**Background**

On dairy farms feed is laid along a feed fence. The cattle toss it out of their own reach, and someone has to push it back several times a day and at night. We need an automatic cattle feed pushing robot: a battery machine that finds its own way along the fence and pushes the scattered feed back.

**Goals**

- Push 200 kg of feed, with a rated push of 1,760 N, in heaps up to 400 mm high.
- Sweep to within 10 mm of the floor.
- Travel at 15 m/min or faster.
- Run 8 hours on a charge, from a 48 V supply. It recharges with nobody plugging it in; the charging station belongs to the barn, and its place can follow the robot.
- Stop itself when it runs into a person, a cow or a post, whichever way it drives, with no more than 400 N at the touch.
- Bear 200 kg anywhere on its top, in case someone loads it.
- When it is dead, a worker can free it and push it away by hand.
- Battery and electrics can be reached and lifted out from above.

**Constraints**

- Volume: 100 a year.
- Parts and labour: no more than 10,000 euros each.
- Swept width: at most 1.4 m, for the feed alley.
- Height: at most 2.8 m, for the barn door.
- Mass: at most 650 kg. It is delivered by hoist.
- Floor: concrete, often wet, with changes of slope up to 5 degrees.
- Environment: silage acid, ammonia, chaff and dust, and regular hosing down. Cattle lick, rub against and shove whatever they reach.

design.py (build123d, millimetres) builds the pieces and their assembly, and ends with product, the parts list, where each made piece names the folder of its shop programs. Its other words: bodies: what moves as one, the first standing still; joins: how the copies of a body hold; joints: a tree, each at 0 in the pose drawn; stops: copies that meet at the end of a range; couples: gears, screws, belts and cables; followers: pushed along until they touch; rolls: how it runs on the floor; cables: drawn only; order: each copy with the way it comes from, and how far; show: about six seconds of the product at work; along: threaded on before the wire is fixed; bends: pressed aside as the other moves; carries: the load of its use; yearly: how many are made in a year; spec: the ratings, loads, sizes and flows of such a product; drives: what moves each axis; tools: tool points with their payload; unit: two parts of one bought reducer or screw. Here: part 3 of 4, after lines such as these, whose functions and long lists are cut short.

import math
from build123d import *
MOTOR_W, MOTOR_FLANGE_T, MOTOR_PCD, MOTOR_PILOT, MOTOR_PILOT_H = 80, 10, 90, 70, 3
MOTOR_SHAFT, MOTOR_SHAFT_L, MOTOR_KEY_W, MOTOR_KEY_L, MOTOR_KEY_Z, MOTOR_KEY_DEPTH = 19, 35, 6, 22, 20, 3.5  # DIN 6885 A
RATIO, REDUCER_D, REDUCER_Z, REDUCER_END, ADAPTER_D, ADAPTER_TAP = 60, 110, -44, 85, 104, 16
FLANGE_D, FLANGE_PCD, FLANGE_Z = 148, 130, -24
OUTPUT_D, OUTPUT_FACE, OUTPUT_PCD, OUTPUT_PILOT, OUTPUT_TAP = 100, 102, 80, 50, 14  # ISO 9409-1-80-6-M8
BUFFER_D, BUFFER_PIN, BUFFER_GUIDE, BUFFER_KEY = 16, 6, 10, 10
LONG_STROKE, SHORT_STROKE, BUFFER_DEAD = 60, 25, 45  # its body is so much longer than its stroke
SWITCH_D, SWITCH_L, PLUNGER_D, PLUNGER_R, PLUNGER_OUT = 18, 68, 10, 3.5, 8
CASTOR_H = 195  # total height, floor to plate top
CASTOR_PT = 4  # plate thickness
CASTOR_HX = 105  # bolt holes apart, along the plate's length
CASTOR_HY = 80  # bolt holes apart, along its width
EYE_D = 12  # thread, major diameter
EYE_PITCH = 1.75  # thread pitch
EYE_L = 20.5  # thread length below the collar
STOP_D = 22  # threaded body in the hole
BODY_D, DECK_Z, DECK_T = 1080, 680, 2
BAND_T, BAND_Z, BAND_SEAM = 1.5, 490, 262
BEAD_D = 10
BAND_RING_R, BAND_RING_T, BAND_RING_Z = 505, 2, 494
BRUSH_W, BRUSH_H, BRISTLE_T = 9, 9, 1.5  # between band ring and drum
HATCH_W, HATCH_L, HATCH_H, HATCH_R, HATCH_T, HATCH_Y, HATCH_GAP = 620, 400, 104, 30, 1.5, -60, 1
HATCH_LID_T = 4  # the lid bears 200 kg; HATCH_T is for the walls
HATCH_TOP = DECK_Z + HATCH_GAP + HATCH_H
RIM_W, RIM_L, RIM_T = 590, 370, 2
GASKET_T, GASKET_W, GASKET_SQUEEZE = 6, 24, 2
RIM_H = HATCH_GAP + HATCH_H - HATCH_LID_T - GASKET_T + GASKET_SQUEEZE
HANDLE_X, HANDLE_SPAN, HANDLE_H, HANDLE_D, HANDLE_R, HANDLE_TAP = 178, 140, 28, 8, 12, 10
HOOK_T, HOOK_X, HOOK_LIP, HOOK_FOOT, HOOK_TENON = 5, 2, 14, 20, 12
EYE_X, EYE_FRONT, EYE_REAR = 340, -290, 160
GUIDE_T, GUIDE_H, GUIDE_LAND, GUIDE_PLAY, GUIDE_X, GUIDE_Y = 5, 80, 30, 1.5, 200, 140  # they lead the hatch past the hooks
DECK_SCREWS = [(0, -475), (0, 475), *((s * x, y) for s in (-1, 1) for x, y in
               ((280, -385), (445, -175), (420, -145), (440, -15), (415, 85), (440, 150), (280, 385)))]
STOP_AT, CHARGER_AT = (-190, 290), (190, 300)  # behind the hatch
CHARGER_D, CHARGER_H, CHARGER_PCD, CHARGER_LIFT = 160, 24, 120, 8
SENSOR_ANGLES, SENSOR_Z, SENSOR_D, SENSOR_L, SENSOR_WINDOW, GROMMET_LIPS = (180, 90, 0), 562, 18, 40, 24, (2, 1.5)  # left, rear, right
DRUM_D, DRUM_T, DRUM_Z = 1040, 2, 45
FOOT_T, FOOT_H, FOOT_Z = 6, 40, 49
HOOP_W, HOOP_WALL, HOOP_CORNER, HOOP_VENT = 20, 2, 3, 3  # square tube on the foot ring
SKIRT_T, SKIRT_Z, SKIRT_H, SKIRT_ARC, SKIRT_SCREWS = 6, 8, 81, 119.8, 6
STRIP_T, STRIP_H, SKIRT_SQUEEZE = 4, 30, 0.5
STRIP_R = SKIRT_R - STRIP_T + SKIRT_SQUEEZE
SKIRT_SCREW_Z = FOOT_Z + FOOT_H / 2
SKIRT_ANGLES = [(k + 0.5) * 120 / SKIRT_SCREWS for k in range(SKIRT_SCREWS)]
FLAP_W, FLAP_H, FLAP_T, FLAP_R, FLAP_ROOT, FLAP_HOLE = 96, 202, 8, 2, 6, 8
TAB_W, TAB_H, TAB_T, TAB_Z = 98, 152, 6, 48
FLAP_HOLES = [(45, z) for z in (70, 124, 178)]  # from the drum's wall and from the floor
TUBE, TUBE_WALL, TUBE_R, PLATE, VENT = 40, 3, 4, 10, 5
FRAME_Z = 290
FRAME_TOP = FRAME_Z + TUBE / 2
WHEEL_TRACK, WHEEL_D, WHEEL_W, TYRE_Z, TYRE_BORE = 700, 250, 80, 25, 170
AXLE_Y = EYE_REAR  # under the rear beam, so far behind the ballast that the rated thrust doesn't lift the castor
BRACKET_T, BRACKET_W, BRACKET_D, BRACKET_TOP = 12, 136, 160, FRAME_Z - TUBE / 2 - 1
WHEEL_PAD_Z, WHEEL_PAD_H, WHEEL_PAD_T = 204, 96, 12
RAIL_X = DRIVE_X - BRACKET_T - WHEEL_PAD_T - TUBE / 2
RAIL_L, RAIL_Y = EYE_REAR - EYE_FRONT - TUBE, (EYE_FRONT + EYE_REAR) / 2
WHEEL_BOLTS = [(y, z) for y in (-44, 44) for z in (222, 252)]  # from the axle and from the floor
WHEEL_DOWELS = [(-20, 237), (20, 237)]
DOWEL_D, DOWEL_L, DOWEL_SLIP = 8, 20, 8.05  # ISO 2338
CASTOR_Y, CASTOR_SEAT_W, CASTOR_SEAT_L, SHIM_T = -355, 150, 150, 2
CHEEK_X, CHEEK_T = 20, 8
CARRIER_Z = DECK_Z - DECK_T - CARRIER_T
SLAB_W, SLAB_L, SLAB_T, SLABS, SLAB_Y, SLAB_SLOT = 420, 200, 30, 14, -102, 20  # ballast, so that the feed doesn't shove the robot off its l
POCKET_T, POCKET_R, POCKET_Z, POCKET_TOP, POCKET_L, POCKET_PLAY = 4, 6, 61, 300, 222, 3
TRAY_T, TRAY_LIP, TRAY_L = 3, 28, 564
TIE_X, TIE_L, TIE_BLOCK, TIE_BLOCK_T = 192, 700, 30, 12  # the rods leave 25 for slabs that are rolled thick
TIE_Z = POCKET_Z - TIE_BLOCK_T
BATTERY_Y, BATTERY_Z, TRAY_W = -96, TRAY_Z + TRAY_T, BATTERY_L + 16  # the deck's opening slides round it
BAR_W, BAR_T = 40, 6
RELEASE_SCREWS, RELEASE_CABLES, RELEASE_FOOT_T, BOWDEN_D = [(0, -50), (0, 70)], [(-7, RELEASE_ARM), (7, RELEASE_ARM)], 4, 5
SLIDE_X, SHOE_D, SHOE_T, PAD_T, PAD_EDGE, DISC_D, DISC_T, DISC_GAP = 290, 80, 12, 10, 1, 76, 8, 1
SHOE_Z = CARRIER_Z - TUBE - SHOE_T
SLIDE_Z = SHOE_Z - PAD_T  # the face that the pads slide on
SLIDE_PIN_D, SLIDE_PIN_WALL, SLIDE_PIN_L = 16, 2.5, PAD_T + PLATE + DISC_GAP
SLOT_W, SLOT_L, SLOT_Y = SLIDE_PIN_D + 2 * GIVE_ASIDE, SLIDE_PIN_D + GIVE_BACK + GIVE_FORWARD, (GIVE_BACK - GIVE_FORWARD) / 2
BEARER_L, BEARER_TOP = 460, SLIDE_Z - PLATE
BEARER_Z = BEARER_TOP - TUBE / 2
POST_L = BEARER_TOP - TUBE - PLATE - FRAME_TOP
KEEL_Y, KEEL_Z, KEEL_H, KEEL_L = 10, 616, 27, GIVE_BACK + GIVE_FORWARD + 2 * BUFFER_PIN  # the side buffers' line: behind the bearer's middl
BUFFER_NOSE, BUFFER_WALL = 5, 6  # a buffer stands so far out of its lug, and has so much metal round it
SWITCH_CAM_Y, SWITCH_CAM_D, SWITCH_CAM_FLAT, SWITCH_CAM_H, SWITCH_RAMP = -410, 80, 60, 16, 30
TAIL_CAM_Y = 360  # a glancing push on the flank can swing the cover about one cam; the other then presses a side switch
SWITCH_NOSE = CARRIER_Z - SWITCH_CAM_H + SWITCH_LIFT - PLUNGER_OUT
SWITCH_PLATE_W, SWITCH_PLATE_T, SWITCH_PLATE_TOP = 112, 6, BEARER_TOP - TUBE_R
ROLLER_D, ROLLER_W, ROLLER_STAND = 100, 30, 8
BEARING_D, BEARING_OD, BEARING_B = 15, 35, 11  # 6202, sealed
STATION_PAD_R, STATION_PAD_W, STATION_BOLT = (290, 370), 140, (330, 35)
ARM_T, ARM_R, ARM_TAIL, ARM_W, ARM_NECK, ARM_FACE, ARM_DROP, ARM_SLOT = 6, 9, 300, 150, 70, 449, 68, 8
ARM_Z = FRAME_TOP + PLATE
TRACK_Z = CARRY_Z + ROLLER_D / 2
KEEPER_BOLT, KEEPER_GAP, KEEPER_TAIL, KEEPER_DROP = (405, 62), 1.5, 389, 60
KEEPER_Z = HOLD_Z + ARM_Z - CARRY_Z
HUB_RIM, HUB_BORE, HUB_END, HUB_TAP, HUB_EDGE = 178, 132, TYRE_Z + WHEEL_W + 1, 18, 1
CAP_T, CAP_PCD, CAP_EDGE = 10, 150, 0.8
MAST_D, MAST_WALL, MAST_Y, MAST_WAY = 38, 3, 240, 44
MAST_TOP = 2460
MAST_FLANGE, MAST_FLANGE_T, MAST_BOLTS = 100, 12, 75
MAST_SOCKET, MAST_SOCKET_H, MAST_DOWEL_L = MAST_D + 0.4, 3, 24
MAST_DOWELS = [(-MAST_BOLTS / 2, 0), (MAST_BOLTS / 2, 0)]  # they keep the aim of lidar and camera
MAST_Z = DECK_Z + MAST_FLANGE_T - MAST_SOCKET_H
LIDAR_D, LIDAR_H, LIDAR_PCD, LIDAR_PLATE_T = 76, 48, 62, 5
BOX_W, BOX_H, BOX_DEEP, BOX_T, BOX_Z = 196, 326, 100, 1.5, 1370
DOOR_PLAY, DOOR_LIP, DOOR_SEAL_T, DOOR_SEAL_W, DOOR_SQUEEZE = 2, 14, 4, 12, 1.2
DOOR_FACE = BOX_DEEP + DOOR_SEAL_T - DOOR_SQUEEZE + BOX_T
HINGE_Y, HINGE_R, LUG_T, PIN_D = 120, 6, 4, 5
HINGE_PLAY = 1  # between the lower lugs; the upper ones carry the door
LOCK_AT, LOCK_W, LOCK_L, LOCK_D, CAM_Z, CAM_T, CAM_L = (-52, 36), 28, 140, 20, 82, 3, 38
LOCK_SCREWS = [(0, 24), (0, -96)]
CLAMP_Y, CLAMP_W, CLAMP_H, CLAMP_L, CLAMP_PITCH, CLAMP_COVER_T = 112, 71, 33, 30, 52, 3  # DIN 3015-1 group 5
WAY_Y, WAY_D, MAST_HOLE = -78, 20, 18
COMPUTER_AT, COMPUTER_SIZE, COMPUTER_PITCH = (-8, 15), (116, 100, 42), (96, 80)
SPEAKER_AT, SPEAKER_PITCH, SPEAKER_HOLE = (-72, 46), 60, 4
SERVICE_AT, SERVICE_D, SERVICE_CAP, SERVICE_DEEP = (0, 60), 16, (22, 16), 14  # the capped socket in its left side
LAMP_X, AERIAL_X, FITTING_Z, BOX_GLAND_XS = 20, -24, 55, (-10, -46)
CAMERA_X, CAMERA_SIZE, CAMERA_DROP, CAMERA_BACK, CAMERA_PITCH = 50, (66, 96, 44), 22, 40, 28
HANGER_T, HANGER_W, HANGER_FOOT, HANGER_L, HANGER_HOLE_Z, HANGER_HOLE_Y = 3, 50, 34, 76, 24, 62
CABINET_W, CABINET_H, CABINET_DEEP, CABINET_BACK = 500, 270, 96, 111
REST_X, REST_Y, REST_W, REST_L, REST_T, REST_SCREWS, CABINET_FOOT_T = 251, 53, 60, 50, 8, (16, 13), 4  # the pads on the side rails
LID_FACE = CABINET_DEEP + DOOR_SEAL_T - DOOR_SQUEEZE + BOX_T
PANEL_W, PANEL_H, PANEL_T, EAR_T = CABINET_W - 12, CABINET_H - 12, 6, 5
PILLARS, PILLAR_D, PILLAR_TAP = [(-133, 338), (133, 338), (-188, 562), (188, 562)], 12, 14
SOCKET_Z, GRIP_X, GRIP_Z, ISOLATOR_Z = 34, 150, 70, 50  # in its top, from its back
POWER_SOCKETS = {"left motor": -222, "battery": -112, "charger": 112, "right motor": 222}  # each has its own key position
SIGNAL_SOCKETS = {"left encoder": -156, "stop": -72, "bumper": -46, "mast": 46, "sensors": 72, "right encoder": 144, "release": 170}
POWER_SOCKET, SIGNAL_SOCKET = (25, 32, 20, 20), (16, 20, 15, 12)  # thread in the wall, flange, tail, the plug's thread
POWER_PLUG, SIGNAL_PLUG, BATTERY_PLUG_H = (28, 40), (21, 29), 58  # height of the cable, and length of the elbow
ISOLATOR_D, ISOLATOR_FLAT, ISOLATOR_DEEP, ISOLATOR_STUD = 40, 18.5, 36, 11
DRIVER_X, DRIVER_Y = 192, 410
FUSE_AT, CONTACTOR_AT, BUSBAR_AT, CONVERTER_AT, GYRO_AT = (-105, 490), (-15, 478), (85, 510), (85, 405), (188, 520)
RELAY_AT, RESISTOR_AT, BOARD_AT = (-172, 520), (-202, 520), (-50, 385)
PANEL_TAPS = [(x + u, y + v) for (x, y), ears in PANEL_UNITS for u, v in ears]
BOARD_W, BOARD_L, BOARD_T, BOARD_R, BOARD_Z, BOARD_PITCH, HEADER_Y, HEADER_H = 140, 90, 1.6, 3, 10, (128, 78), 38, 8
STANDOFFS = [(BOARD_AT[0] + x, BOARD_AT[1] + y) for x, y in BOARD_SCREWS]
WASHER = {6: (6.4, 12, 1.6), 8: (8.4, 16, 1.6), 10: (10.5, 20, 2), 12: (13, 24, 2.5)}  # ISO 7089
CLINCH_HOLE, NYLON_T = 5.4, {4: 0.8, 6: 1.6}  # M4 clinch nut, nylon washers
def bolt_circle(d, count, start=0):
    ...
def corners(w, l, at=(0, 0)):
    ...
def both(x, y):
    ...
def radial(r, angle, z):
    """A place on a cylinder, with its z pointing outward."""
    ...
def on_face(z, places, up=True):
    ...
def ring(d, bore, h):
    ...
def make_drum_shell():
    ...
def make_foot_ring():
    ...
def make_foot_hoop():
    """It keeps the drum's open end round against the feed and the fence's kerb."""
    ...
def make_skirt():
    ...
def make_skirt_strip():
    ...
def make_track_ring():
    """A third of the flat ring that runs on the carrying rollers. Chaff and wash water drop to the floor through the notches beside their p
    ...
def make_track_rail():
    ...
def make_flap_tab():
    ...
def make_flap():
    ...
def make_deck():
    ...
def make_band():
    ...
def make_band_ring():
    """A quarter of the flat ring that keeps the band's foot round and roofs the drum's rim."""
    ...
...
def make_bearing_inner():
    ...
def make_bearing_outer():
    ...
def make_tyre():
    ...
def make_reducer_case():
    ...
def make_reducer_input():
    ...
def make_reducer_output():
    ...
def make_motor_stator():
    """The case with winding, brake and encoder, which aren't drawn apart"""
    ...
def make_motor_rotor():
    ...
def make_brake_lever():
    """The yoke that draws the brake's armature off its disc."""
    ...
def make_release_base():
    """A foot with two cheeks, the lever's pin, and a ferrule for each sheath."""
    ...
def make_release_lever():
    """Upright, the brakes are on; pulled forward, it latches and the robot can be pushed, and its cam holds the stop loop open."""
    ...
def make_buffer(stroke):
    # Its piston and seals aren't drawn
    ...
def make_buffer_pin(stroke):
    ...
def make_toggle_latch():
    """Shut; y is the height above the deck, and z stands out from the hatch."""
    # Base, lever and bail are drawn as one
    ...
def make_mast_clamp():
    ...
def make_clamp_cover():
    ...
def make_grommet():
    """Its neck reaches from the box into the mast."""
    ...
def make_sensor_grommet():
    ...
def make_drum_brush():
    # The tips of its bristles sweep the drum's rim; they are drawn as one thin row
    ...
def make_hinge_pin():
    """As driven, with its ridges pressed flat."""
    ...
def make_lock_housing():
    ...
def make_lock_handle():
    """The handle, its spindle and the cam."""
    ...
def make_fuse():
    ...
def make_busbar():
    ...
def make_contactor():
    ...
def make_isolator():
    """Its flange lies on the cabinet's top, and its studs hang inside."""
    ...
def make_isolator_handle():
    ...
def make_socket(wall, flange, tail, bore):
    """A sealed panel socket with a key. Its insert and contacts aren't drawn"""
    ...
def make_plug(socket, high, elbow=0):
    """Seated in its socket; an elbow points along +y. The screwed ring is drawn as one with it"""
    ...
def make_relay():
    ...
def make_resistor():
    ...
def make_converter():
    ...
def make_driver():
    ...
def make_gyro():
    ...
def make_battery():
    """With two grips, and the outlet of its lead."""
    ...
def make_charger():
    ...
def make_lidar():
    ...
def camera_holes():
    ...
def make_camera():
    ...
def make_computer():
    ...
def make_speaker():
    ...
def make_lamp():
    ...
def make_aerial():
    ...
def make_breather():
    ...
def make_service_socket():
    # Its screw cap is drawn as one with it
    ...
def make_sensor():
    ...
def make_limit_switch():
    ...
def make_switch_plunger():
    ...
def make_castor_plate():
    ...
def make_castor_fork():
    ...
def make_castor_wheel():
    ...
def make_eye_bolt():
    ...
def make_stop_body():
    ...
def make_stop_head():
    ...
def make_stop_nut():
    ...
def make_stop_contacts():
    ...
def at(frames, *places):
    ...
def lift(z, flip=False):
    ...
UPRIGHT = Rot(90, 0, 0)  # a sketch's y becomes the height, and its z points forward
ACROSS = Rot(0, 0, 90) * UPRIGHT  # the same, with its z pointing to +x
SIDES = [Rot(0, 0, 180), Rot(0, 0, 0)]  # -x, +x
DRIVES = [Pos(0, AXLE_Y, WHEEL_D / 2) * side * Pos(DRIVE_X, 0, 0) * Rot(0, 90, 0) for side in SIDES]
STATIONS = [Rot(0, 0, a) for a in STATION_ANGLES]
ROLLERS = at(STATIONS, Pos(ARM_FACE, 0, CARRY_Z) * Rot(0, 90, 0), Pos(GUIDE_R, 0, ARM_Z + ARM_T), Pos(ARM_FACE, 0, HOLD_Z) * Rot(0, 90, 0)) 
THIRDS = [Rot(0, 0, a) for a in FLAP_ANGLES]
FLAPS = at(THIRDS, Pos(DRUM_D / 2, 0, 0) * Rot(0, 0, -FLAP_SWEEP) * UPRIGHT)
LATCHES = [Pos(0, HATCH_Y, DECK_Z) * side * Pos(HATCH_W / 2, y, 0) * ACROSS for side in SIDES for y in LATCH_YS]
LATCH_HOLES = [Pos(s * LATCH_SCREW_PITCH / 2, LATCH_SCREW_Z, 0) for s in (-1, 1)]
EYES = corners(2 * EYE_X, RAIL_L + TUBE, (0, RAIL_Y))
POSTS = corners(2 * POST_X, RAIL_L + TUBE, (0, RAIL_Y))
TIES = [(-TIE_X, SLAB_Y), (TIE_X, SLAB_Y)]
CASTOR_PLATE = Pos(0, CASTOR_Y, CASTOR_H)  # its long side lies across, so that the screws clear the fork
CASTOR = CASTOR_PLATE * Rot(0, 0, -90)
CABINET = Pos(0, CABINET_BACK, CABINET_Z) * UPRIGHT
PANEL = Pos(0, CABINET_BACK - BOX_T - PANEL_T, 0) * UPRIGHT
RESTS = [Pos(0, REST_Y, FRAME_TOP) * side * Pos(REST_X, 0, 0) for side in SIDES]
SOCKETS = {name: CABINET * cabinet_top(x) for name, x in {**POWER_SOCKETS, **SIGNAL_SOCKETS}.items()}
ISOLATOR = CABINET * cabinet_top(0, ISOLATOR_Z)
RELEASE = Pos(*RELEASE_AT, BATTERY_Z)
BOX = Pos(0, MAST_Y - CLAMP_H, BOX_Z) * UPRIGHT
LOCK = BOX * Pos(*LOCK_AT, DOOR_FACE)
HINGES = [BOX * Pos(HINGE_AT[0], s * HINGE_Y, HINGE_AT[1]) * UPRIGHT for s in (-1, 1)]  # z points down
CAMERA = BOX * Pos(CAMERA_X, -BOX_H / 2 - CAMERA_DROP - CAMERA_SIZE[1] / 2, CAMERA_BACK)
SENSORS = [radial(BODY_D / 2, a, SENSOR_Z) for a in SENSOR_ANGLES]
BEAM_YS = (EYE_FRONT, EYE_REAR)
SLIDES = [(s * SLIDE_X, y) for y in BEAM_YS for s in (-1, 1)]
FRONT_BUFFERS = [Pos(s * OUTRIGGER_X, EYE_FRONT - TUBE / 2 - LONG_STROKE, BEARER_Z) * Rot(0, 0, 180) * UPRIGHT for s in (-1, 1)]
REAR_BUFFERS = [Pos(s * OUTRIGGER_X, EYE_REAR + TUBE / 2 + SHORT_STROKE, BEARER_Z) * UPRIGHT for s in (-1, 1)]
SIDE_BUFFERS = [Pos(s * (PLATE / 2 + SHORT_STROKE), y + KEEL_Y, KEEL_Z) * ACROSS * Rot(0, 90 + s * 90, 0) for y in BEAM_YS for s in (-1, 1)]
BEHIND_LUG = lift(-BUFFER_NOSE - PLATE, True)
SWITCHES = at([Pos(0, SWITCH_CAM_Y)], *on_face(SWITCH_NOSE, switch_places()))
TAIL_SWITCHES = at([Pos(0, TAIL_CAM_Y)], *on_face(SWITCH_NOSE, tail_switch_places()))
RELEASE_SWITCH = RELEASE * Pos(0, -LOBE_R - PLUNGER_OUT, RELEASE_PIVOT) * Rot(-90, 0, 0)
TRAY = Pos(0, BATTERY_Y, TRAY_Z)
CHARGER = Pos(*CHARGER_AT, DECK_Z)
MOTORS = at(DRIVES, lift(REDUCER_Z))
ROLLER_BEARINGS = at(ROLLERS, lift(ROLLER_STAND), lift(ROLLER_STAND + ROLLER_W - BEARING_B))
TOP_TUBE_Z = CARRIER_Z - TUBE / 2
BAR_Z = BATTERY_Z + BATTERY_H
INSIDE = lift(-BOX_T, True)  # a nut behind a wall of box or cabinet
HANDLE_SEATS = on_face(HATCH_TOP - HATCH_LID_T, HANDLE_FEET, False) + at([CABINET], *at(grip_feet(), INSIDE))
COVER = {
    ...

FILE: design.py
    "Mast dowel": at([Pos(0, MAST_Y)], *on_face(CARRIER_Z - PLATE, MAST_DOWELS)),
    "Slide shoe": on_face(SHOE_Z, SLIDES),
    "Slide pad": on_face(SLIDE_Z, SLIDES),
    "Slide pin": on_face(SHOE_Z - SLIDE_PIN_L, SLIDES),
    "Catch disc": on_face(SHOE_Z - SLIDE_PIN_L - DISC_T, SLIDES),
    "Slide bolt": on_face(SHOE_Z - SLIDE_PIN_L - DISC_T, SLIDES, False),
    "Keel": [Pos(-PLATE / 2, y + KEEL_Y - SLOT_Y, CARRIER_Z - TUBE - KEEL_H / 2) * ACROSS for y in BEAM_YS],
    "Hanging lug": at(FRONT_BUFFERS + REAR_BUFFERS, lift(-BUFFER_NOSE - PLATE)),
    "Front buffer": FRONT_BUFFERS,
    "Rear buffer": REAR_BUFFERS,
    "Buffer nut": at(FRONT_BUFFERS + REAR_BUFFERS, BEHIND_LUG),
    "Switch cam": on_face(CARRIER_Z, [(0, SWITCH_CAM_Y), (0, TAIL_CAM_Y)], False),
    "Band ring": [Rot(0, 0, 45 + k * 90) * lift(BAND_RING_Z) for k in range(4)],
    "Infrared sensor": at(SENSORS, lift(GROMMET_LIPS[1])),
    "Sensor nut": at(SENSORS, lift(-BAND_T - GROMMET_LIPS[0], True)),
    "Sensor grommet": SENSORS,
    "Deck": [lift(DECK_Z - DECK_T)],
    "Band": [Rot(0, 0, BAND_SEAM) * lift(BAND_Z)],
    "Bead": [Rot(0, 0, 90) * lift(BAND_Z + BEAD_D / 2)],
    "Drum brush": [lift(BAND_RING_Z - BRUSH_H)],
    "Hatch rim": [Pos(0, HATCH_Y, DECK_Z + RIM_H / 2) * side * Pos(0, RIM_L / 2, 0) * UPRIGHT for side in SIDES],
    "Latch hook": at(LATCHES, Pos(HOOK_T / 2, 0, HOOK_X) * Rot(0, -90, 0)),
    "Deck screw": on_face(DECK_Z, DECK_SCREWS),
    "Hatch guide": [Pos(0, HATCH_Y, DECK_Z) * Rot(0, 0, a) * Pos(out, s * aside + GUIDE_T / 2, 0) * UPRIGHT
                    for angles, out, aside in (((0, 180), RIM_W / 2, GUIDE_Y), ((90, 270), RIM_L / 2, GUIDE_X)) for a in angles for s in (-1, 1)],
    "Eye bolt": [Pos(x, y, DECK_Z) * Rot(0, 0, math.degrees(math.atan2(y - RAIL_Y, x))) for x, y in EYES],  # each ring lies in the plane of its sling's leg
    **dict.fromkeys(("Stop body", "Stop head", "Stop nut", "Stop contacts"), [Pos(*STOP_AT, DECK_Z)]),
    "Charging receiver": [CHARGER * lift(CHARGER_LIFT)],
    "Receiver spacer": at([CHARGER], *on_face(0, bolt_circle(CHARGER_PCD, 4, 45))),
    "Receiver screw": at([CHARGER], *on_face(-DECK_T, bolt_circle(CHARGER_PCD, 4, 45), False)),
    "Receiver gland": [CHARGER * lift(-DECK_T, True)],
    "Receiver gland nut": [CHARGER],
    "Hatch": [Pos(0, HATCH_Y, HATCH_TOP - HATCH_LID_T)],
    "Hatch wall": [Pos(0, HATCH_Y, HATCH_TOP - (HATCH_H + HATCH_LID_T) / 2) * side * Pos(0, HATCH_L / 2, 0) * UPRIGHT for side in SIDES],
    "Hatch gasket": [Pos(0, HATCH_Y, HATCH_TOP - HATCH_LID_T - GASKET_T)],
    "Toggle latch": LATCHES,
    "Latch nut": at(at(LATCHES, *LATCH_HOLES), lift(-HATCH_T, True)),
    "Latch screw": at(at(LATCHES, *LATCH_HOLES), lift(1.5)),
    # mast and control box
    "Mast flange": [Pos(0, MAST_Y, DECK_Z)],
    "Mast": [Pos(0, MAST_Y, MAST_Z)],
    "Mast gland": [Pos(0, MAST_Y, 0) * lift(DECK_Z, True)],
    "Mast screw": on_face(DECK_Z + MAST_FLANGE_T, corners(MAST_BOLTS, MAST_BOLTS, (0, MAST_Y))),
    "Lidar plate": [Pos(0, MAST_Y, MAST_TOP - LIDAR_PLATE_T)],
    "Lidar": [Pos(0, MAST_Y, MAST_TOP)],
    "Lidar screw": at([Pos(0, MAST_Y)], *on_face(MAST_TOP - LIDAR_PLATE_T, bolt_circle(LIDAR_PCD, 3, 90), False)),
    "Mast clamp": [BOX * Pos(0, s * CLAMP_Y, 0) * lift(-CLAMP_H, flip) for flip in (False, True) for s in (-1, 1)],
    "Clamp cover": at([BOX], *on_face(-2 * CLAMP_H, both(0, CLAMP_Y), False)),
    "Clamp screw": at([BOX], *on_face(-2 * CLAMP_H - CLAMP_COVER_T, corners(CLAMP_PITCH, 2 * CLAMP_Y), False)),
    "Clamp nut": at([BOX], *on_face(BOX_T, corners(CLAMP_PITCH, 2 * CLAMP_Y))),
    "Control box": [BOX],
    "Box lug": [HINGES[0] * lift(-LUG_T - HINGE_PLAY), HINGES[1]],
    "Hinge pin": [HINGES[0] * lift(-LUG_T - HINGE_PLAY, True), HINGES[1] * lift(LUG_T)],
    "Lock strike": [BOX * Pos(BOX_T - BOX_W / 2, LOCK_AT[1], CAM_Z + CAM_T)],
    "Grommet": [BOX * Pos(0, WAY_Y, BOX_T)],
    "Computer": [BOX * Pos(*COMPUTER_AT, BOX_T)],
    "Speaker": [BOX * box_side(*SPEAKER_AT) * INSIDE],
    "Box screw": at([BOX], *on_face(0, corners(*COMPUTER_PITCH, COMPUTER_AT), False), *speaker_screws()) + at([CAMERA], *on_face(-HANGER_T, camera_holes(), False)),
    "Lamp": [BOX * box_top(LAMP_X)],
    "Lamp nut": [BOX * box_top(LAMP_X) * INSIDE],
    "Aerial": [BOX * box_top(AERIAL_X)],
    "Aerial nut": [BOX * box_top(AERIAL_X) * INSIDE],
    "Service socket": [BOX * box_side(*SERVICE_AT, -1)],
    "Service socket nut": [BOX * box_side(*SERVICE_AT, -1) * INSIDE],
    "Camera gland": [BOX * box_bottom(BOX_GLAND_XS[0])],
    "Breather": [BOX * box_bottom(BOX_GLAND_XS[1])],
    "Gland nut": [BOX * box_bottom(x) * INSIDE for x in BOX_GLAND_XS],
    "Camera hanger": [BOX * box_bottom(CAMERA_X, CAMERA_BACK - HANGER_T) * Rot(0, 0, -90)],
    "Hanger screw": at([BOX], *at(hanger_screws(), lift(HANGER_T))),
    "Hanger nut": at([BOX], *at(hanger_screws(), INSIDE)),
    "Depth camera": [CAMERA],
}

AT = {
    # chassis
    "Front beam": [Pos(0, EYE_FRONT, FRAME_Z)],
    "Rear beam": [Pos(0, EYE_REAR, FRAME_Z)],

    "Side rail": [Pos(s * x, RAIL_Y, z) * Rot(0, 0, 90) for x, z in ((RAIL_X, FRAME_Z), (EYE_X, TOP_TUBE_Z)) for s in (-1, 1)],
    "Post": [Pos(x, y, FRAME_TOP + POST_L / 2) * UPRIGHT * Rot(0, 0, 90) for x, y in POSTS],
    "Post cap": on_face(FRAME_TOP + POST_L, POSTS),
    "Wheel pad": [Pos(0, AXLE_Y, 0) * side * Pos(RAIL_X + TUBE / 2, 0, 0) * ACROSS for side in SIDES],
    "Cabinet rest": RESTS,
    "Tie block": on_face(TIE_Z, TIES),
    "Station pad": at(STATIONS, Pos(sum(STATION_PAD_R) / 2, 0, FRAME_TOP)),
    "Cheek": [Pos(x, 0, 0) * ACROSS for x in (-CHEEK_X - CHEEK_T, CHEEK_X)],
    "Castor seat": [Pos(0, CASTOR_Y, CASTOR_H + SHIM_T)],
    "Pocket": [Pos(0, SLAB_Y, POCKET_Z)],
    "Pocket end": [Pos(0, SLAB_Y, POCKET_Z + POCKET_T) * side * Pos(0, -SLAB_L / 2 - POCKET_PLAY, 0) * UPRIGHT for side in SIDES],
    "Castor shim": [Pos(0, CASTOR_Y, CASTOR_H)],
    "Castor plate": [CASTOR_PLATE],
    **dict.fromkeys(("Castor fork", "Castor wheel"), [CASTOR]),
    "Castor bolt": at([CASTOR_PLATE], *on_face(-CASTOR_PT, corners(CASTOR_HX, CASTOR_HY), False)),
    # ballast and battery
    "Ballast slab": [Pos(0, SLAB_Y, POCKET_Z + POCKET_T + k * SLAB_T) for k in range(SLABS)],
    "Tie rod": on_face(TIE_Z + TIE_L, TIES),
    "Tie nut": on_face(BATTERY_Z + WASHER[12][2], TIES) + on_face(BAR_Z + BAR_T, TIES),
    "Tie washer": on_face(BATTERY_Z, TIES),
    "Battery tray": [TRAY],
    "Battery": [TRAY * lift(TRAY_T)],
    "Battery bar": [Pos(0, SLAB_Y, BAR_Z)],
    **dict.fromkeys(("Release base", "Release lever"), [RELEASE]),
    "Release screw": at([RELEASE], *on_face(RELEASE_FOOT_T, RELEASE_SCREWS)),
    "Release nut": at([RELEASE], *on_face(-TRAY_T, RELEASE_SCREWS, False)),
    **dict.fromkeys(("Release switch", "Release plunger"), [RELEASE_SWITCH]),
    # wheel drives
    **dict.fromkeys(("Hub", "Hub cap", "Reducer case", "Reducer input", "Reducer output"), DRIVES),
    "Wheel bracket": at(DRIVES, lift(-BRACKET_T)),
    "Wheel bolt": at(DRIVES, *on_face(-BRACKET_T - WHEEL_PAD_T, on_bracket(WHEEL_BOLTS), False)),
    "Wheel dowel": at(DRIVES, *on_face(-BRACKET_T - WHEEL_PAD_T, on_bracket(WHEEL_DOWELS))),
    "Flange screw": at(DRIVES, *on_face(FLANGE_Z, bolt_circle(FLANGE_PCD, 6, 30), False)),
    "Tyre": at(DRIVES, lift(TYRE_Z)),
    "Cap screw": at(DRIVES, *on_face(HUB_END + CAP_T, bolt_circle(CAP_PCD, 6))),
    "Output screw": at(DRIVES, *on_face(HUB_END + CAP_T, bolt_circle(OUTPUT_PCD, 6))),
    "Output dowel": at(DRIVES, *on_face(OUTPUT_FACE - DOWEL_L / 2, output_dowel())),
    **dict.fromkeys(("Motor stator", "Motor rotor", "Brake lever"), MOTORS),
    "Rotor key": at(MOTORS, Pos(0, MOTOR_KEY_DEPTH - MOTOR_SHAFT / 2, MOTOR_KEY_Z) * UPRIGHT),
    "Motor screw": at(MOTORS, *on_face(-MOTOR_FLANGE_T, bolt_circle(MOTOR_PCD, 4, 45), False)),
    # roller stations
    "Roller bracket": at(STATIONS, lift(ARM_Z)),
    "Station washer": at(STATIONS, *on_face(ARM_Z + ARM_T, both(*STATION_BOLT))),
    "Station bolt": at(STATIONS, *on_face(ARM_Z + ARM_T + WASHER[10][2], both(*STATION_BOLT))),
    "Roller sleeve": ROLLERS,
    "Roller": at(ROLLERS, lift(ROLLER_STAND)),
    **dict.fromkeys(("Roller bearing inner", "Roller bearing outer"), ROLLER_BEARINGS),
    "Roller spacer": at(ROLLERS, lift(ROLLER_STAND + BEARING_B)),
    "Roller washer": at(ROLLERS, lift(ROLLER_STAND + ROLLER_W)),
    "Roller bolt": at(ROLLERS, lift(ROLLER_STAND + ROLLER_W + WASHER[10][2])),
    "Roller nut": at(ROLLERS, lift(-ARM_T, True)),
    "Keeper post": at(STATIONS, *on_face(ARM_Z + ARM_T, both(*KEEPER_BOLT))),
    "Keeper": at(STATIONS, lift(KEEPER_Z)),
    "Keeper bolt": at(STATIONS, *on_face(KEEPER_Z + ARM_T, both(*KEEPER_BOLT))),
    "Keeper post bolt": at(STATIONS, *on_face(ARM_Z, both(*KEEPER_BOLT), False)),
    # drum
    "Drum shell": [THIRDS[0] * lift(DRUM_Z)],
    "Foot ring": [THIRDS[0] * lift(FOOT_Z)],
    "Foot hoop": [THIRDS[1] * lift(FOOT_Z + FOOT_H + HOOP_W / 2)],
    "Track ring": at(THIRDS, lift(TRACK_Z)),
    "Track rail": [lift(TRACK_Z)],
    "Skirt": at(THIRDS, lift(SKIRT_Z)),
    "Skirt strip": at(THIRDS, lift(SKIRT_SCREW_Z - STRIP_H / 2)),
    "Skirt screw": at(THIRDS, *[radial(STRIP_R, a, SKIRT_SCREW_Z) * lift(0, True) for a in SKIRT_ANGLES]),
    "Flap tab": at(FLAPS, lift(-TAB_T)),
    "Flap": FLAPS,
    "Flap washer": at(FLAPS, *on_face(FLAP_T, FLAP_HOLES)),
    "Flap screw": at(FLAPS, *on_face(FLAP_T + WASHER[6][2], FLAP_HOLES)),
    # bearers, and what moves in buffers and switches
    "Bearer": [Pos(0, y, BEARER_Z) for y in BEAM_YS],
    "Post screw": on_face(BEARER_TOP - TUBE + TUBE_WALL, POSTS),
    "Slide plate": [Pos(x, y, BEARER_TOP) if x > 0 else Pos(x, y, SLIDE_Z) * Rot(0, 180, 0) for x, y in SLIDES],
    "Side lug": [Pos(s * (PLATE + SHORT_STROKE + BUFFER_NOSE) - PLATE / 2, y + KEEL_Y, KEEL_Z) * ACROSS for y in BEAM_YS for s in (-1, 1)],
    **dict.fromkeys(("Side buffer", "Side buffer pin"), SIDE_BUFFERS),
    "Side buffer nut": at(SIDE_BUFFERS, BEHIND_LUG),
    "Front buffer pin": FRONT_BUFFERS,
    "Rear buffer pin": REAR_BUFFERS,
    "Switch plate": [Pos(0, SWITCH_CAM_Y, SWITCH_PLATE_TOP - SWITCH_PLATE_T)],
    "Tail switch plate": [Pos(0, TAIL_CAM_Y, SWITCH_PLATE_TOP - SWITCH_PLATE_T)],
    **dict.fromkeys(("Bumper switch", "Switch plunger"), SWITCHES + TAIL_SWITCHES),
    "Switch nut": at(SWITCHES + TAIL_SWITCHES, lift(SWITCH_PLATE_TOP - SWITCH_NOSE)) + [TRAY * tray_switch()],
    **COVER,
    # the box's door
    "Door lug": [HINGES[0], HINGES[1] * lift(-LUG_T)],
    "Door": [BOX * lift(DOOR_FACE, True)],
    "Door seal": [BOX * lift(BOX_DEEP - DOOR_SQUEEZE)],
    **dict.fromkeys(("Lock housing", "Lock handle"), [LOCK]),
    "Lock nut": at([LOCK], *on_face(-BOX_T, LOCK_SCREWS, False)),
    "Lock screw": at([LOCK], *on_face(3, LOCK_SCREWS)),
    # handles of hatch and cabinet
    "Handle": [Pos(s * HANDLE_X, HATCH_Y, HATCH_TOP) * Rot(0, 0, 90) for s in (-1, 1)] + [CABINET * cabinet_top(x, GRIP_Z) for x in (-GRIP_X, GRIP_X)],
    "Handle washer": HANDLE_SEATS,
    "Handle screw": at(HANDLE_SEATS, lift(NYLON_T[4])),
    # cabinet
    "Cabinet": [CABINET],
    "Cabinet foot": at(RESTS, lift(REST_T)),
    "Cabinet washer": at(RESTS, *on_face(REST_T + CABINET_FOOT_T, both(*REST_SCREWS))),
    "Cabinet screw": at(RESTS, *on_face(REST_T + CABINET_FOOT_T + WASHER[6][2], both(*REST_SCREWS))),
    "Cabinet pillar": at([PANEL], *on_face(0, PILLARS)),
    "Cabinet lid": [CABINET * lift(LID_FACE, True)],
    "Lid seal": [CABINET * lift(CABINET_DEEP - DOOR_SQUEEZE)],
    "Sealing washer": at([CABINET], *on_face(0, pillar_places(), False), *on_face(LID_FACE, pillar_places())),
    "Panel screw": at([CABINET], *on_face(-NYLON_T[6], pillar_places(), False)),
    "Lid screw": at([CABINET], *on_face(LID_FACE + NYLON_T[6], pillar_places())),
    **dict.fromkeys(("Isolator switch", "Isolator handle"), [ISOLATOR]),
    "Isolator nut": [ISOLATOR * INSIDE],
    "Power socket": [SOCKETS[name] for name in POWER_SOCKETS],
    "Power socket nut": [SOCKETS[name] * INSIDE for name in POWER_SOCKETS],
    "Power plug": [SOCKETS[name] for name in POWER_SOCKETS if name != "battery"],
    "Battery plug": [SOCKETS["battery"]],
    **dict.fromkeys(("Signal socket", "Signal plug"), [SOCKETS[name] for name in SIGNAL_SOCKETS]),
    "Signal socket nut": [SOCKETS[name] * INSIDE for name in SIGNAL_SOCKETS],
    "Panel": [PANEL * lift(-PANEL_T)],
    "Motor driver": [PANEL * Pos(s * DRIVER_X, DRIVER_Y) for s in (-1, 1)],
    "Fuse": [PANEL * Pos(*FUSE_AT)],
    "Contactor": [PANEL * Pos(*CONTACTOR_AT)],
    "Precharge relay": [PANEL * Pos(*RELAY_AT)],
    "Precharge resistor": [PANEL * Pos(*RESISTOR_AT)],
    "Distribution block": [PANEL * Pos(*BUSBAR_AT)],
    "Converter": [PANEL * Pos(*CONVERTER_AT)],
    "Gyroscope": [PANEL * Pos(*GYRO_AT)],
    "Unit screw": at([PANEL], *on_face(EAR_T, PANEL_TAPS)),
    "Standoff": at([PANEL], *on_face(0, STANDOFFS)),
    "Controller board": [PANEL * Pos(*BOARD_AT, BOARD_Z)],
    "Board screw": at([PANEL], *on_face(BOARD_Z + BOARD_T, STANDOFFS)),
}


def placed(piece, name):
    return [place * piece for place in AT[name]]


if __name__ == "__main__":
    assembly = Compound(children=[
        *placed(make_front_beam(), "Front beam"),  # Front beam
        *placed(make_rear_beam(), "Rear beam"),  # Rear beam
        *placed(make_side_rail(), "Side rail"),  # Side rail
        *placed(make_post(), "Post"),  # Post
        *placed(make_post_cap(), "Post cap"),  # Post cap
        *placed(make_wheel_pad(), "Wheel pad"),  # Wheel pad
        *placed(make_cabinet_rest(), "Cabinet rest"),  # Cabinet rest
        *placed(make_tie_block(), "Tie block"),  # Tie block
        *placed(make_station_pad(), "Station pad"),  # Station pad
        *placed(make_cheek(), "Cheek"),  # Cheek
        *placed(make_castor_seat(), "Castor seat"),  # Castor seat
        *placed(make_pocket(), "Pocket"),  # Pocket
        *placed(make_pocket_end(), "Pocket end"),  # Pocket end
        *placed(make_castor_shim(), "Castor shim"),  # Castor shim
        *placed(make_castor_plate(), "Castor plate"),  # Castor plate
        *placed(make_castor_fork(), "Castor fork"),  # Castor fork
        *placed(make_castor_wheel(), "Castor wheel"),  # Castor wheel
        *placed(make_cap_screw(10, 16), "Castor bolt"),  # Castor bolt
        *placed(make_ballast_slab(), "Ballast slab"),  # Ballast slab
        *placed(make_rod(12, TIE_L), "Tie rod"),  # Tie rod
        *placed(make_lock_nut(12), "Tie nut"),  # Tie nut
        *placed(make_washer(12), "Tie washer"),  # Tie washer
        *placed(make_battery_tray(), "Battery tray"),  # Battery tray
        *placed(make_battery(), "Battery"),  # Battery
        *placed(make_battery_bar(), "Battery bar"),  # Battery bar
        *placed(make_release_base(), "Release base"),  # Release base
        *placed(make_release_lever(), "Release lever"),  # Release lever
        *placed(make_cap_screw(6, 16), "Release screw"),  # Release screw
        *placed(make_lock_nut(6), "Release nut"),  # Release nut
        *placed(make_limit_switch(), "Release switch"),  # Release switch
        *placed(make_switch_plunger(), "Release plunger"),  # Release plunger
        *placed(make_hub(), "Hub"),  # Hub
        *placed(make_hub_cap(), "Hub cap"),  # Hub cap
        *placed(make_reducer_case(), "Reducer case"),  # Reducer case
        *placed(make_reducer_input(), "Reducer input"),  # Reducer input
        *placed(make_reducer_output(), "Reducer output"),  # Reducer output
        *placed(make_wheel_bracket(), "Wheel bracket"),  # Wheel bracket
        *placed(make_bolt(12, 25), "Wheel bolt"),  # Wheel bolt
        *placed(make_dowel(DOWEL_L), "Wheel dowel"),  # Wheel dowel
        *placed(make_cap_screw(8, 25), "Flange screw"),  # Flange screw
        *placed(make_tyre(), "Tyre"),  # Tyre
        *placed(make_cap_screw(8, 25), "Cap screw"),  # Cap screw
        *placed(make_cap_screw(8, 25), "Output screw"),  # Output screw
        *placed(make_dowel(DOWEL_L), "Output dowel"),  # Output dowel
        *placed(make_motor_stator(), "Motor stator"),  # Motor stator
        *placed(make_motor_rotor(), "Motor rotor"),  # Motor rotor
        *placed(make_brake_lever(), "Brake lever"),  # Brake lever
        *placed(make_key(MOTOR_KEY_W, MOTOR_KEY_L), "Rotor key"),  # Rotor key
        *placed(make_cap_screw(6, 20), "Motor screw"),  # Motor screw
        *placed(make_roller_bracket(), "Roller bracket"),  # Roller bracket
        *placed(make_washer(10), "Station washer"),  # Station washer
        *placed(make_bolt(10, 20), "Station bolt"),  # Station bolt
        *placed(make_roller_sleeve(), "Roller sleeve"),  # Roller sleeve
        *placed(make_roller(), "Roller"),  # Roller
        *placed(make_bearing_inner(), "Roller bearing inner"),  # Roller bearing inner
        *placed(make_bearing_outer(), "Roller bearing outer"),  # Roller bearing outer
        *placed(make_roller_spacer(), "Roller spacer"),  # Roller spacer
        *placed(make_washer(10), "Roller washer"),  # Roller washer
        *placed(make_bolt(10, 60), "Roller bolt"),  # Roller bolt
        *placed(make_lock_nut(10), "Roller nut"),  # Roller nut
        *placed(make_keeper_post(), "Keeper post"),  # Keeper post
        *placed(make_keeper(), "Keeper"),  # Keeper
        *placed(make_bolt(8, 20), "Keeper bolt"),  # Keeper bolt
        *placed(make_bolt(8, 20), "Keeper post bolt"),  # Keeper post bolt
        *placed(make_drum_shell(), "Drum shell"),  # Drum shell
        *placed(make_foot_ring(), "Foot ring"),  # Foot ring
        *placed(make_foot_hoop(), "Foot hoop"),  # Foot hoop
        *placed(make_track_ring(), "Track ring"),  # Track ring
        *placed(make_track_rail(), "Track rail"),  # Track rail
        *placed(make_skirt(), "Skirt"),  # Skirt
        *placed(make_skirt_strip(), "Skirt strip"),  # Skirt strip
        *placed(make_button_screw(5, 14), "Skirt screw"),  # Skirt screw
        *placed(make_flap_tab(), "Flap tab"),  # Flap tab
        *placed(make_flap(), "Flap"),  # Flap
        *placed(ring(18, 6.4, 1.6), "Flap washer"),  # Flap washer
        *placed(make_button_screw(6, 16), "Flap screw"),  # Flap screw
        *placed(make_top_beam(), "Top beam"),  # Top beam
        *placed(make_eye_block(), "Eye block"),  # Eye block
        *placed(make_carrier(), "Carrier"),  # Carrier
        *placed(make_mast_pad(), "Mast pad"),  # Mast pad
        *placed(make_dowel(MAST_DOWEL_L), "Mast dowel"),  # Mast dowel
        *placed(make_nose_tube(), "Nose tube"),  # Nose tube
        *placed(make_tail_tube(), "Tail tube"),  # Tail tube
        *placed(make_bearer(), "Bearer"),  # Bearer
        *placed(make_slide_plate(), "Slide plate"),  # Slide plate
        *placed(make_slide_shoe(), "Slide shoe"),  # Slide shoe
        *placed(make_slide_pad(), "Slide pad"),  # Slide pad
        *placed(make_slide_pin(), "Slide pin"),  # Slide pin
        *placed(make_catch_disc(), "Catch disc"),  # Catch disc
        *placed(make_bolt(10, 40), "Slide bolt"),  # Slide bolt
        *placed(make_hanging_lug(), "Hanging lug"),  # Hanging lug
        *placed(make_side_lug(), "Side lug"),  # Side lug
        *placed(make_keel(), "Keel"),  # Keel
        *placed(make_buffer(LONG_STROKE), "Front buffer"),  # Front buffer
        *placed(make_buffer_pin(LONG_STROKE), "Front buffer pin"),  # Front buffer pin
        *placed(make_buffer(SHORT_STROKE), "Rear buffer"),  # Rear buffer
        *placed(make_buffer_pin(SHORT_STROKE), "Rear buffer pin"),  # Rear buffer pin
        *placed(make_buffer(SHORT_STROKE), "Side buffer"),  # Side buffer
        *placed(make_buffer_pin(SHORT_STROKE), "Side buffer pin"),  # Side buffer pin
        *placed(make_thin_nut(BUFFER_D, 24, 8), "Buffer nut"),  # Buffer nut
        *placed(make_thin_nut(BUFFER_D, 24, 8), "Side buffer nut"),  # Side buffer nut
        *placed(make_switch_cam(), "Switch cam"),  # Switch cam
        *placed(make_switch_plate(), "Switch plate"),  # Switch plate
        *placed(make_tail_switch_plate(), "Tail switch plate"),  # Tail switch plate
        *placed(make_limit_switch(), "Bumper switch"),  # Bumper switch
        *placed(make_switch_plunger(), "Switch plunger"),  # Switch plunger
        *placed(make_thin_nut(SWITCH_D, 24, 4), "Switch nut"),  # Switch nut
        *placed(make_sensor(), "Infrared sensor"),  # Infrared sensor
        *placed(make_thin_nut(SENSOR_D, 24, 4), "Sensor nut"),  # Sensor nut
        *placed(make_sensor_grommet(), "Sensor grommet"),  # Sensor grommet
        *placed(make_cap_screw(10, 16), "Post screw"),  # Post screw
        *placed(make_deck(), "Deck"),  # Deck
        *placed(make_band(), "Band"),  # Band
        *placed(make_band_ring(), "Band ring"),  # Band ring
        *placed(make_bead(), "Bead"),  # Bead
        *placed(make_drum_brush(), "Drum brush"),  # Drum brush
        *placed(make_hatch_rim(), "Hatch rim"),  # Hatch rim
        *placed(make_latch_hook(), "Latch hook"),  # Latch hook
        *placed(make_hatch_guide(), "Hatch guide"),  # Hatch guide
        *placed(make_button_screw(5, 8), "Deck screw"),  # Deck screw
        *placed(make_eye_bolt(), "Eye bolt"),  # Eye bolt
        *placed(make_stop_body(), "Stop body"),  # Stop body
        *placed(make_stop_head(), "Stop head"),  # Stop head
        *placed(make_stop_nut(), "Stop nut"),  # Stop nut
        *placed(make_stop_contacts(), "Stop contacts"),  # Stop contacts
        *placed(make_charger(), "Charging receiver"),  # Charging receiver
        *placed(ring(12, 5.3, CHARGER_LIFT), "Receiver spacer"),  # Receiver spacer
        *placed(make_cap_screw(5, 20), "Receiver screw"),  # Receiver screw
        *placed(make_gland(16), "Receiver gland"),  # Receiver gland
        *placed(make_thin_nut(16, 24, 8), "Receiver gland nut"),  # Receiver gland nut
        *placed(make_hatch(), "Hatch"),  # Hatch
        *placed(make_hatch_wall(), "Hatch wall"),  # Hatch wall
        *placed(make_hatch_gasket(), "Hatch gasket"),  # Hatch gasket
        *placed(make_handle(), "Handle"),  # Handle
        *placed(ring(9, 4.3, NYLON_T[4]), "Handle washer"),  # Handle washer
        *placed(make_cap_screw(4, 10), "Handle screw"),  # Handle screw
        *placed(make_toggle_latch(), "Toggle latch"),  # Toggle latch
        *placed(make_clinch_nut(), "Latch nut"),  # Latch nut
        *placed(make_button_screw(4, 8), "Latch screw"),  # Latch screw
        *placed(make_mast_flange(), "Mast flange"),  # Mast flange
        *placed(make_mast(), "Mast"),  # Mast
        *placed(make_gland(16), "Mast gland"),  # Mast gland
        *placed(make_cap_screw(8, 30), "Mast screw"),  # Mast screw
        *placed(make_lidar_plate(), "Lidar plate"),  # Lidar plate
        *placed(make_lidar(), "Lidar"),  # Lidar
        *placed(make_cap_screw(5, 12), "Lidar screw"),  # Lidar screw
        *placed(make_mast_clamp(), "Mast clamp"),  # Mast clamp
        *placed(make_clamp_cover(), "Clamp cover"),  # Clamp cover
        *placed(make_cap_screw(6, 80), "Clamp screw"),  # Clamp screw
        *placed(make_lock_nut(6), "Clamp nut"),  # Clamp nut
        *placed(make_control_box(), "Control box"),  # Control box
        *placed(make_box_lug(), "Box lug"),  # Box lug
        *placed(make_door_lug(), "Door lug"),  # Door lug
        *placed(make_hinge_pin(), "Hinge pin"),  # Hinge pin
        *placed(make_lock_strike(), "Lock strike"),  # Lock strike
        *placed(make_door(), "Door"),  # Door
        *placed(make_door_seal(), "Door seal"),  # Door seal
        *placed(make_lock_housing(), "Lock housing"),  # Lock housing
        *placed(make_lock_handle(), "Lock handle"),  # Lock handle
        *placed(make_clinch_nut(), "Lock nut"),  # Lock nut
        *placed(make_button_screw(4, 8), "Lock screw"),  # Lock screw
        *placed(make_grommet(), "Grommet"),  # Grommet
        *placed(make_computer(), "Computer"),  # Computer
        *placed(make_speaker(), "Speaker"),  # Speaker
        *placed(make_button_screw(4, 8), "Box screw"),  # Box screw
        *placed(make_lamp(), "Lamp"),  # Lamp
        *placed(make_thin_nut(22, 27, 5), "Lamp nut"),  # Lamp nut
        *placed(make_aerial(), "Aerial"),  # Aerial
        *placed(make_thin_nut(8, 13, 4), "Aerial nut"),  # Aerial nut
        *placed(make_service_socket(), "Service socket"),  # Service socket
        *placed(make_thin_nut(SERVICE_D, 19, 3), "Service socket nut"),  # Service socket nut
        *placed(make_gland(12), "Camera gland"),  # Camera gland
        *placed(make_breather(), "Breather"),  # Breather
        *placed(make_thin_nut(12, 18, 6), "Gland nut"),  # Gland nut
        *placed(make_camera_hanger(), "Camera hanger"),  # Camera hanger
        *placed(make_cap_screw(4, 10), "Hanger screw"),  # Hanger screw
        *placed(make_nut(4), "Hanger nut"),  # Hanger nut
        *placed(make_camera(), "Depth camera"),  # Depth camera
        *placed(make_cabinet(), "Cabinet"),  # Cabinet
        *placed(make_cabinet_foot(), "Cabinet foot"),  # Cabinet foot
        *placed(make_washer(6), "Cabinet washer"),  # Cabinet washer
        *placed(make_cap_screw(6, 16), "Cabinet screw"),  # Cabinet screw
        *placed(make_cabinet_pillar(), "Cabinet pillar"),  # Cabinet pillar
        *placed(make_cabinet_lid(), "Cabinet lid"),  # Cabinet lid
        *placed(make_lid_seal(), "Lid seal"),  # Lid seal
        *placed(ring(12, 6.4, NYLON_T[6]), "Sealing washer"),  # Sealing washer
        *placed(make_button_screw(6, 20), "Panel screw"),  # Panel screw
        *placed(make_button_screw(6, 12), "Lid screw"),  # Lid screw
        *placed(make_isolator(), "Isolator switch"),  # Isolator switch
        *placed(make_isolator_handle(), "Isolator handle"),  # Isolator handle
        *placed(make_thin_nut(ISOLATOR_D, 46, 6), "Isolator nut"),  # Isolator nut
        *placed(make_socket(*POWER_SOCKET), "Power socket"),  # Power socket
        *placed(make_thin_nut(POWER_SOCKET[0], 30, 4), "Power socket nut"),  # Power socket nut
        *placed(make_plug(POWER_SOCKET, *POWER_PLUG), "Power plug"),  # Power plug
        *placed(make_plug(POWER_SOCKET, BATTERY_PLUG_H), "Battery plug"),  # Battery plug
        *placed(make_socket(*SIGNAL_SOCKET), "Signal socket"),  # Signal socket
        *placed(make_thin_nut(SIGNAL_SOCKET[0], 19, 3), "Signal socket nut"),  # Signal socket nut
        *placed(make_plug(SIGNAL_SOCKET, *SIGNAL_PLUG), "Signal plug"),  # Signal plug
        *placed(make_panel(), "Panel"),  # Panel
        *placed(make_driver(), "Motor driver"),  # Motor driver
        *placed(make_fuse(), "Fuse"),  # Fuse
        *placed(make_contactor(), "Contactor"),  # Contactor
        *placed(make_relay(), "Precharge relay"),  # Precharge relay
        *placed(make_resistor(), "Precharge resistor"),  # Precharge resistor
        *placed(make_busbar(), "Distribution block"),  # Distribution block
        *placed(make_converter(), "Converter"),  # Converter
        *placed(make_gyro(), "Gyroscope"),  # Gyroscope
        *placed(make_cap_screw(4, 10), "Unit screw"),  # Unit screw
        *placed(make_standoff(), "Standoff"),  # Standoff
        *placed(make_controller_board(), "Controller board"),  # Controller board
        *placed(make_cap_screw(3, 6), "Board screw"),  # Board screw
    ])


# ======== The product

def made(material, finish, *names):
    return {name: {"folder": name.lower().replace(" ", "_"), "material": material, "finish": finish} for name in names}


def standard(size, *names):
    return {name: {"bought": size, "finish": "stainless steel"} for name in names}

def bought(name, material, finish, grams, *threads):
    return {"bought": name, "material": material, "finish": finish, "grams": grams, **({"threads": list(threads)} if threads else {})}


def thread(d, pitch, z0, z1, place=(0, 0), male=False):
    return {"male": male, "d": d, "pitch": pitch, "from": [*place, z0], "to": [*place, z1]}


def of(*names, part=0, parts=1):
    """The copies of these pieces, or one of so many equal shares of them."""
    return [f"{name}-{k + 1}" for name in names for k in range(part * len(AT[name]) // parts, (part + 1) * len(AT[name]) // parts)]


def point(frame, *p):
    return [round(v, 3) for v in (frame * Pos(*p)).position]


def way(frame, *v):
    return [round(a - b, 6) for a, b in zip((frame * Pos(*v)).position, frame.position)]


def place_of(copy):
    name, number = copy.rsplit("-", 1)
    return AT[name][int(number) - 1]


def half_of(name, copy):
    """The front or rear half of rim or hatch, whichever this copy is on."""
    return f"{name}-{1 + (place_of(copy).position.Y > HATCH_Y)}"


def put(copies, side, travel):
    return [{"put": copies, "from": list(side), "travel": travel}]


def singly(copies, side, travel):
    return [step for copy in copies for step in put([copy], side, travel)]


def along(copies, travel, axis=(0, 0, 1)):
    """Each copy comes in along its own axis; those that come from one side share a step."""
    sides = {}
    for copy in copies:
        sides.setdefault(tuple(way(place_of(copy), *axis)), []).append(copy)
    return [step for side, group in sides.items() for step in put(group, side, travel)]


def units(case, inner, travel, axis, **share):
    """Bought units of two pieces, each screwed in along its own axis."""
    return [step for both_pieces in zip(of(case, **share), of(inner, **share)) for step in along(both_pieces, travel, axis)]


def group(name, steps, side=None, travel=0):
    return [{"group": name, "steps": steps}, {"put": ["@" + name], **({"from": list(side), "travel": travel} if side else {})}]


def first(*copies):
    return [{"put": list(copies)}]


def pairs(how, ones, others):
    """Joins each of ones to its share of others."""
    return [[one, others[k * len(others) // len(ones)], how] for k, one in enumerate(ones)]


ABOVE, BELOW, FRONT, REAR, LEFT, RIGHT = (0, 0, 1), (0, 0, -1), (0, -1, 0), (0, 1, 0), (-1, 0, 0), (1, 0, 0)
STAINLESS, HANDS = "stainless steel 304", ("left", "right")
MOTOR_NAME = "brushless servo motor 80, 48 V 400 W, 2.4 N m, 1500 rpm, encoder, spring brake 2.5 N m 24 V 12 W with hand release, IP65"
REDUCER_NAME = "planetary wheel gearbox size 110, 60:1, flange output, 150 N m, 300 N m at an emergency stop, 7 kN radial, IP65"
RELEASE_NAME = "latching hand lever for two Bowden cables, 16 mm stroke, with a switching cam, stainless"
BUFFER_NAME = "gas spring plunger M16 x 1.5 (VDI 3004), stroke {}, 80 N rising to 120 N"
SWITCH_NAME = "plunger limit switch M18 x 1, 2 NC with positive opening after 2 mm, 8 mm travel, 5 N, 24 V 3 A, IP67"
ISOLATOR_NAME = "rotary battery isolator switch for a 40 mm hole, 60 V 100 A, IP66"
POWER_NAME, SIGNAL_NAME = "circular power connector M25, 4 + 4 contacts, 60 V 50 A, keyed, IP67", "circular connector M12 A, 8 pins, 30 V 2 A, IP67"
CASTOR_NAME = "swivel castor, top plate 140 x 110, 160 x 50 polyurethane, 400 kg"
STOP_NAME = "emergency stop button 22 mm, 40 mm head, twist release, 2 NC"
LOCK_NAME = "quarter-turn cabinet lock with flush handle 28 x 140"

PIECES = {
    **made(STAINLESS, "stainless steel", "Drum shell", "Foot ring", "Track ring", "Track rail", "Skirt strip", "Flap tab", "Deck", "Band", "Bead", "Hatch rim", "Latch hook",
           "Hatch", "Handle", "Front beam", "Rear beam", "Side rail", "Post", "Post cap", "Wheel pad", "Station pad", "Cheek", "Castor seat", "Castor shim", "Pocket",
           "Pocket end", "Battery tray", "Battery bar", "Top beam", "Eye block", "Carrier", "Mast pad", "Roller bracket", "Keeper", "Keeper post",
           "Wheel bracket", "Mast", "Mast flange", "Lidar plate", "Camera hanger", "Band ring", "Hatch wall", "Hatch guide", "Tie block", "Cabinet rest", "Cabinet", "Cabinet foot",
           "Cabinet lid", "Cabinet pillar", "Nose tube", "Tail tube", "Bearer", "Slide plate", "Slide shoe", "Slide pin", "Catch disc", "Hanging lug", "Side lug", "Keel",
           "Switch cam", "Switch plate"),
    **made("stainless steel 303", "stainless steel", "Roller sleeve", "Roller spacer"),
    **made("rubber NR", "black rubber", "Skirt", "Flap"),
    **made("foam", "black rubber", "Hatch gasket", "Door seal", "Lid seal"),  # closed-cell EPDM
    **made("mild steel S235", "dark grey paint", "Ballast slab"),
    **made("steel DC01", "#8c8e88 paint", "Control box", "Door"),
    **made("mild steel S235", "#8c8e88 paint", "Box lug", "Door lug", "Lock strike"),
    **made("structural steel S355", "zinc steel", "Hub", "Hub cap"),
    **made("aluminium 5052-H32", "aluminium", "Panel"),
    **made("acetal (POM)", "white plastic", "Roller"),
    **made("PTFE", "white plastic", "Slide pad"),
    **made("FR4", "green", "Controller board"),
    **made(STAINLESS, "stainless steel", "Foot hoop", "Tail switch plate"),
    **standard("ISO4017 M12x25", "Wheel bolt"),
    **standard("ISO4017 M10x20", "Station bolt"),
    **standard("ISO4017 M10x40", "Slide bolt"),
    **standard("ISO4017 M10x60", "Roller bolt"),
    **standard("ISO4017 M8x20", "Keeper bolt", "Keeper post bolt"),
    **standard("ISO4762 M10x16", "Post screw", "Castor bolt"),
    **standard("ISO4762 M8x30", "Mast screw"),
    **standard("ISO4762 M8x25", "Flange screw", "Cap screw", "Output screw"),
    **standard("ISO4762 M6x80", "Clamp screw"),
    **standard("ISO4762 M6x20", "Motor screw"),
    **standard("ISO4762 M6x16", "Release screw", "Cabinet screw"),
    **standard("ISO4762 M5x12", "Lidar screw"),
    **standard("ISO4762 M5x20", "Receiver screw"),
    **standard("ISO4762 M4x10", "Unit screw", "Handle screw", "Hanger screw"),
    **standard("ISO4762 M3x6", "Board screw"),
    **standard("ISO7380 M6x20", "Panel screw"),
    **standard("ISO7380 M6x16", "Flap screw"),
    **standard("ISO7380 M6x12", "Lid screw"),
    **standard("ISO7380 M5x14", "Skirt screw"),
    **standard("ISO7380 M5x8", "Deck screw"),
    **standard("ISO7380 M4x8", "Box screw", "Latch screw", "Lock screw"),
    **standard(f"ISO2338 {DOWEL_D}x{DOWEL_L}", "Wheel dowel", "Output dowel"),
    **standard(f"ISO2338 {DOWEL_D}x{MAST_DOWEL_L}", "Mast dowel"),
    **standard("ISO7040 M12", "Tie nut"),
    **standard("ISO7040 M10", "Roller nut"),
    **standard("ISO7040 M6", "Clamp nut", "Release nut"),
    **standard("ISO4032 M4", "Hanger nut"),
    **standard("ISO4035 M16x1.5", "Receiver gland nut", "Buffer nut", "Side buffer nut"),
    **standard("ISO4035 M12x1.5", "Gland nut"),
    **standard("ISO4035 M8", "Aerial nut"),
    **standard("CLINCH M4", "Lock nut"),
    "Latch nut": {"bought": "CLINCH M4", "material": "hardened stainless steel A286", "finish": "stainless steel"},  # the grade that is sold for stainless sheet
    **standard("ISO7089 M12", "Tie washer"),
    **standard("ISO7089 M10", "Station washer", "Roller washer"),
    **standard("ISO7089 M6", "Cabinet washer"),
    **standard(f"ROD M12x{TIE_L}", "Tie rod"),
    **standard("BEARING 6202", "Roller bearing inner", "Roller bearing outer"),
    **{name: {"bought": size, "finish": "black plastic"} for name, size in (("Receiver gland", "GLAND M16"), ("Mast gland", "GLAND M16"), ("Camera gland", "GLAND M12"))},
    "Flap washer": bought("large washer DIN 9021 M6, A2", STAINLESS, "stainless steel", 2.8),
    "Handle washer": {"bought": "NYLON M4", "finish": "white plastic"},
    "Sealing washer": {"bought": "NYLON M6", "finish": "white plastic"},
    "Standoff": bought("hexagon standoff M3 x 10, male-female, 5.5 across flats, brass", "brass", "nickel", 2, thread(3, 0.5, 0, -5, male=True), thread(3, 0.5, BOARD_Z, BOARD_Z - 7)),
    "Hinge pin": bought("grooved pin 5 x 10, round head, stainless, ISO 8746", STAINLESS, "stainless steel", 2.4),
    "Clamp cover": bought("pipe clamp cover plate DIN 3015-1, group 5", STAINLESS, "stainless steel", 48),
    "Sensor grommet": bought("rubber grommet for a 24 mm hole, 24 x 18, 1.5 mm panel", "rubber", "black rubber", 1.6),
    "Drum brush": {**bought("self-adhesive strip brush, nylon bristles and back, 9 wide, 9 high, 3261 long", "PA6", "black plastic", 80), "flexible": True},
    "Receiver spacer": bought("nylon spacer 12 x 5.3 x 8", "PA6", "white plastic", 0.8),
    "Rotor key": bought("parallel key DIN 6885 A 6 x 6 x 22", "steel C45", "steel", 5.8),
    "Tyre": bought("press-on tyre 250 x 80 x 170, treaded rubber on a steel band, 800 kg", "rubber on steel", "black rubber", 4600),
    "Reducer case": bought(REDUCER_NAME, "steel", "blackened steel", 4600, *[thread(6, 1, REDUCER_Z, REDUCER_Z + ADAPTER_TAP, p) for p in bolt_circle(MOTOR_PCD, 4, 45)]),
    "Reducer input": bought(REDUCER_NAME, "steel", "steel", 450),
    "Reducer output": bought(REDUCER_NAME, "steel", "steel", 2100, *[thread(8, 1.25, OUTPUT_FACE, OUTPUT_FACE - OUTPUT_TAP, p) for p in bolt_circle(OUTPUT_PCD, 6)]),
    "Motor stator": bought(MOTOR_NAME, "aluminium", "black", 2700),
    "Motor rotor": bought(MOTOR_NAME, "steel", "steel", 900),
    "Brake lever": bought(MOTOR_NAME, "zinc steel", "zinc steel", 110),
    "Release base": bought(RELEASE_NAME, STAINLESS, "stainless steel", 300),
    "Release lever": bought(RELEASE_NAME, STAINLESS, "red plastic", 280),
    "Front buffer": bought(BUFFER_NAME.format(LONG_STROKE), "steel", "zinc steel", 110, thread(BUFFER_D, 1.5, 0, -LONG_STROKE - BUFFER_DEAD, male=True)),
    "Front buffer pin": bought(BUFFER_NAME.format(LONG_STROKE), STAINLESS, "stainless steel", 16),
    **dict.fromkeys(("Rear buffer", "Side buffer"), bought(BUFFER_NAME.format(SHORT_STROKE), "steel", "zinc steel", 75, thread(BUFFER_D, 1.5, 0, -SHORT_STROKE - BUFFER_DEAD, male=True))),
    **dict.fromkeys(("Rear buffer pin", "Side buffer pin"), bought(BUFFER_NAME.format(SHORT_STROKE), STAINLESS, "stainless steel", 8)),
    **dict.fromkeys(("Bumper switch", "Release switch"), bought(SWITCH_NAME, "brass", "nickel", 70, thread(SWITCH_D, 1, 0, -SWITCH_L, male=True))),
    **dict.fromkeys(("Switch plunger", "Release plunger"), bought(SWITCH_NAME, STAINLESS, "stainless steel", 10)),
    "Castor plate": bought(CASTOR_NAME, "zinc steel", "zinc steel", 723),
    "Castor fork": bought(CASTOR_NAME, "zinc steel", "zinc steel", 912),
    "Castor wheel": bought(CASTOR_NAME, "rubber", "grey", 800),
    # The robot is hoisted by a four-leg sling on all the eyes, its legs 1 m long or more, so that they pass the hatch: 185 kg on each of three, of 240 allowed.
    "Eye bolt": bought("eye bolt DIN580 M12, 340 kg, stainless A2", STAINLESS, "stainless steel", 163, thread(EYE_D, EYE_PITCH, -EYE_L, 0, male=True)),
    "Toggle latch": bought("toggle latch 75 x 22, wire bail, stainless, 500 N", STAINLESS, "stainless steel", 32),
    "Mast clamp": bought("pipe clamp half DIN 3015-1, group 5, 38 mm", "PP", "black plastic", 32),
    "Grommet": {**bought("rubber grommet for a 20 mm hole, 20 x 14, 1.5 mm panel, with a neck 18 x 18", "rubber", "black rubber", 4), "flexible": True},
    "Breather": bought("pressure vent plug M12 x 1.5, IP67", "PA6", "black plastic", 4, thread(12, 1.5, 0, -8, male=True)),
    "Lock housing": bought(LOCK_NAME, "zinc die-cast", "#c9c8b8 paint", 85),
    "Lock handle": bought(LOCK_NAME, "zinc die-cast", "#c9c8b8 paint", 80),
    "Stop body": bought(STOP_NAME, "PA6", "yellow plastic", 14, thread(STOP_D, 1.5, -13, -0.5, male=True)),
    "Stop head": bought(STOP_NAME, "PA6", "red plastic", 14),
    "Stop nut": bought(STOP_NAME, "PA6", "grey plastic", 4, thread(STOP_D, 1.5, -8.1, -2)),
    "Stop contacts": bought(STOP_NAME, "PA6", "grey plastic", 28),
    "Battery": bought("LiFePO4 battery 48 V 40 Ah, with protection board (BMS), thermistors, CAN, two grips and a lead, IP67", "ABS", "#23407a plastic", 20000),
    "Fuse": bought("bolt-down fuse 40 A 58 V in its holder", "PA6", "black plastic", 60),
    "Isolator switch": bought(ISOLATOR_NAME, "PA6", "black plastic", 150, thread(ISOLATOR_D, 1.5, 0, -16, male=True)),
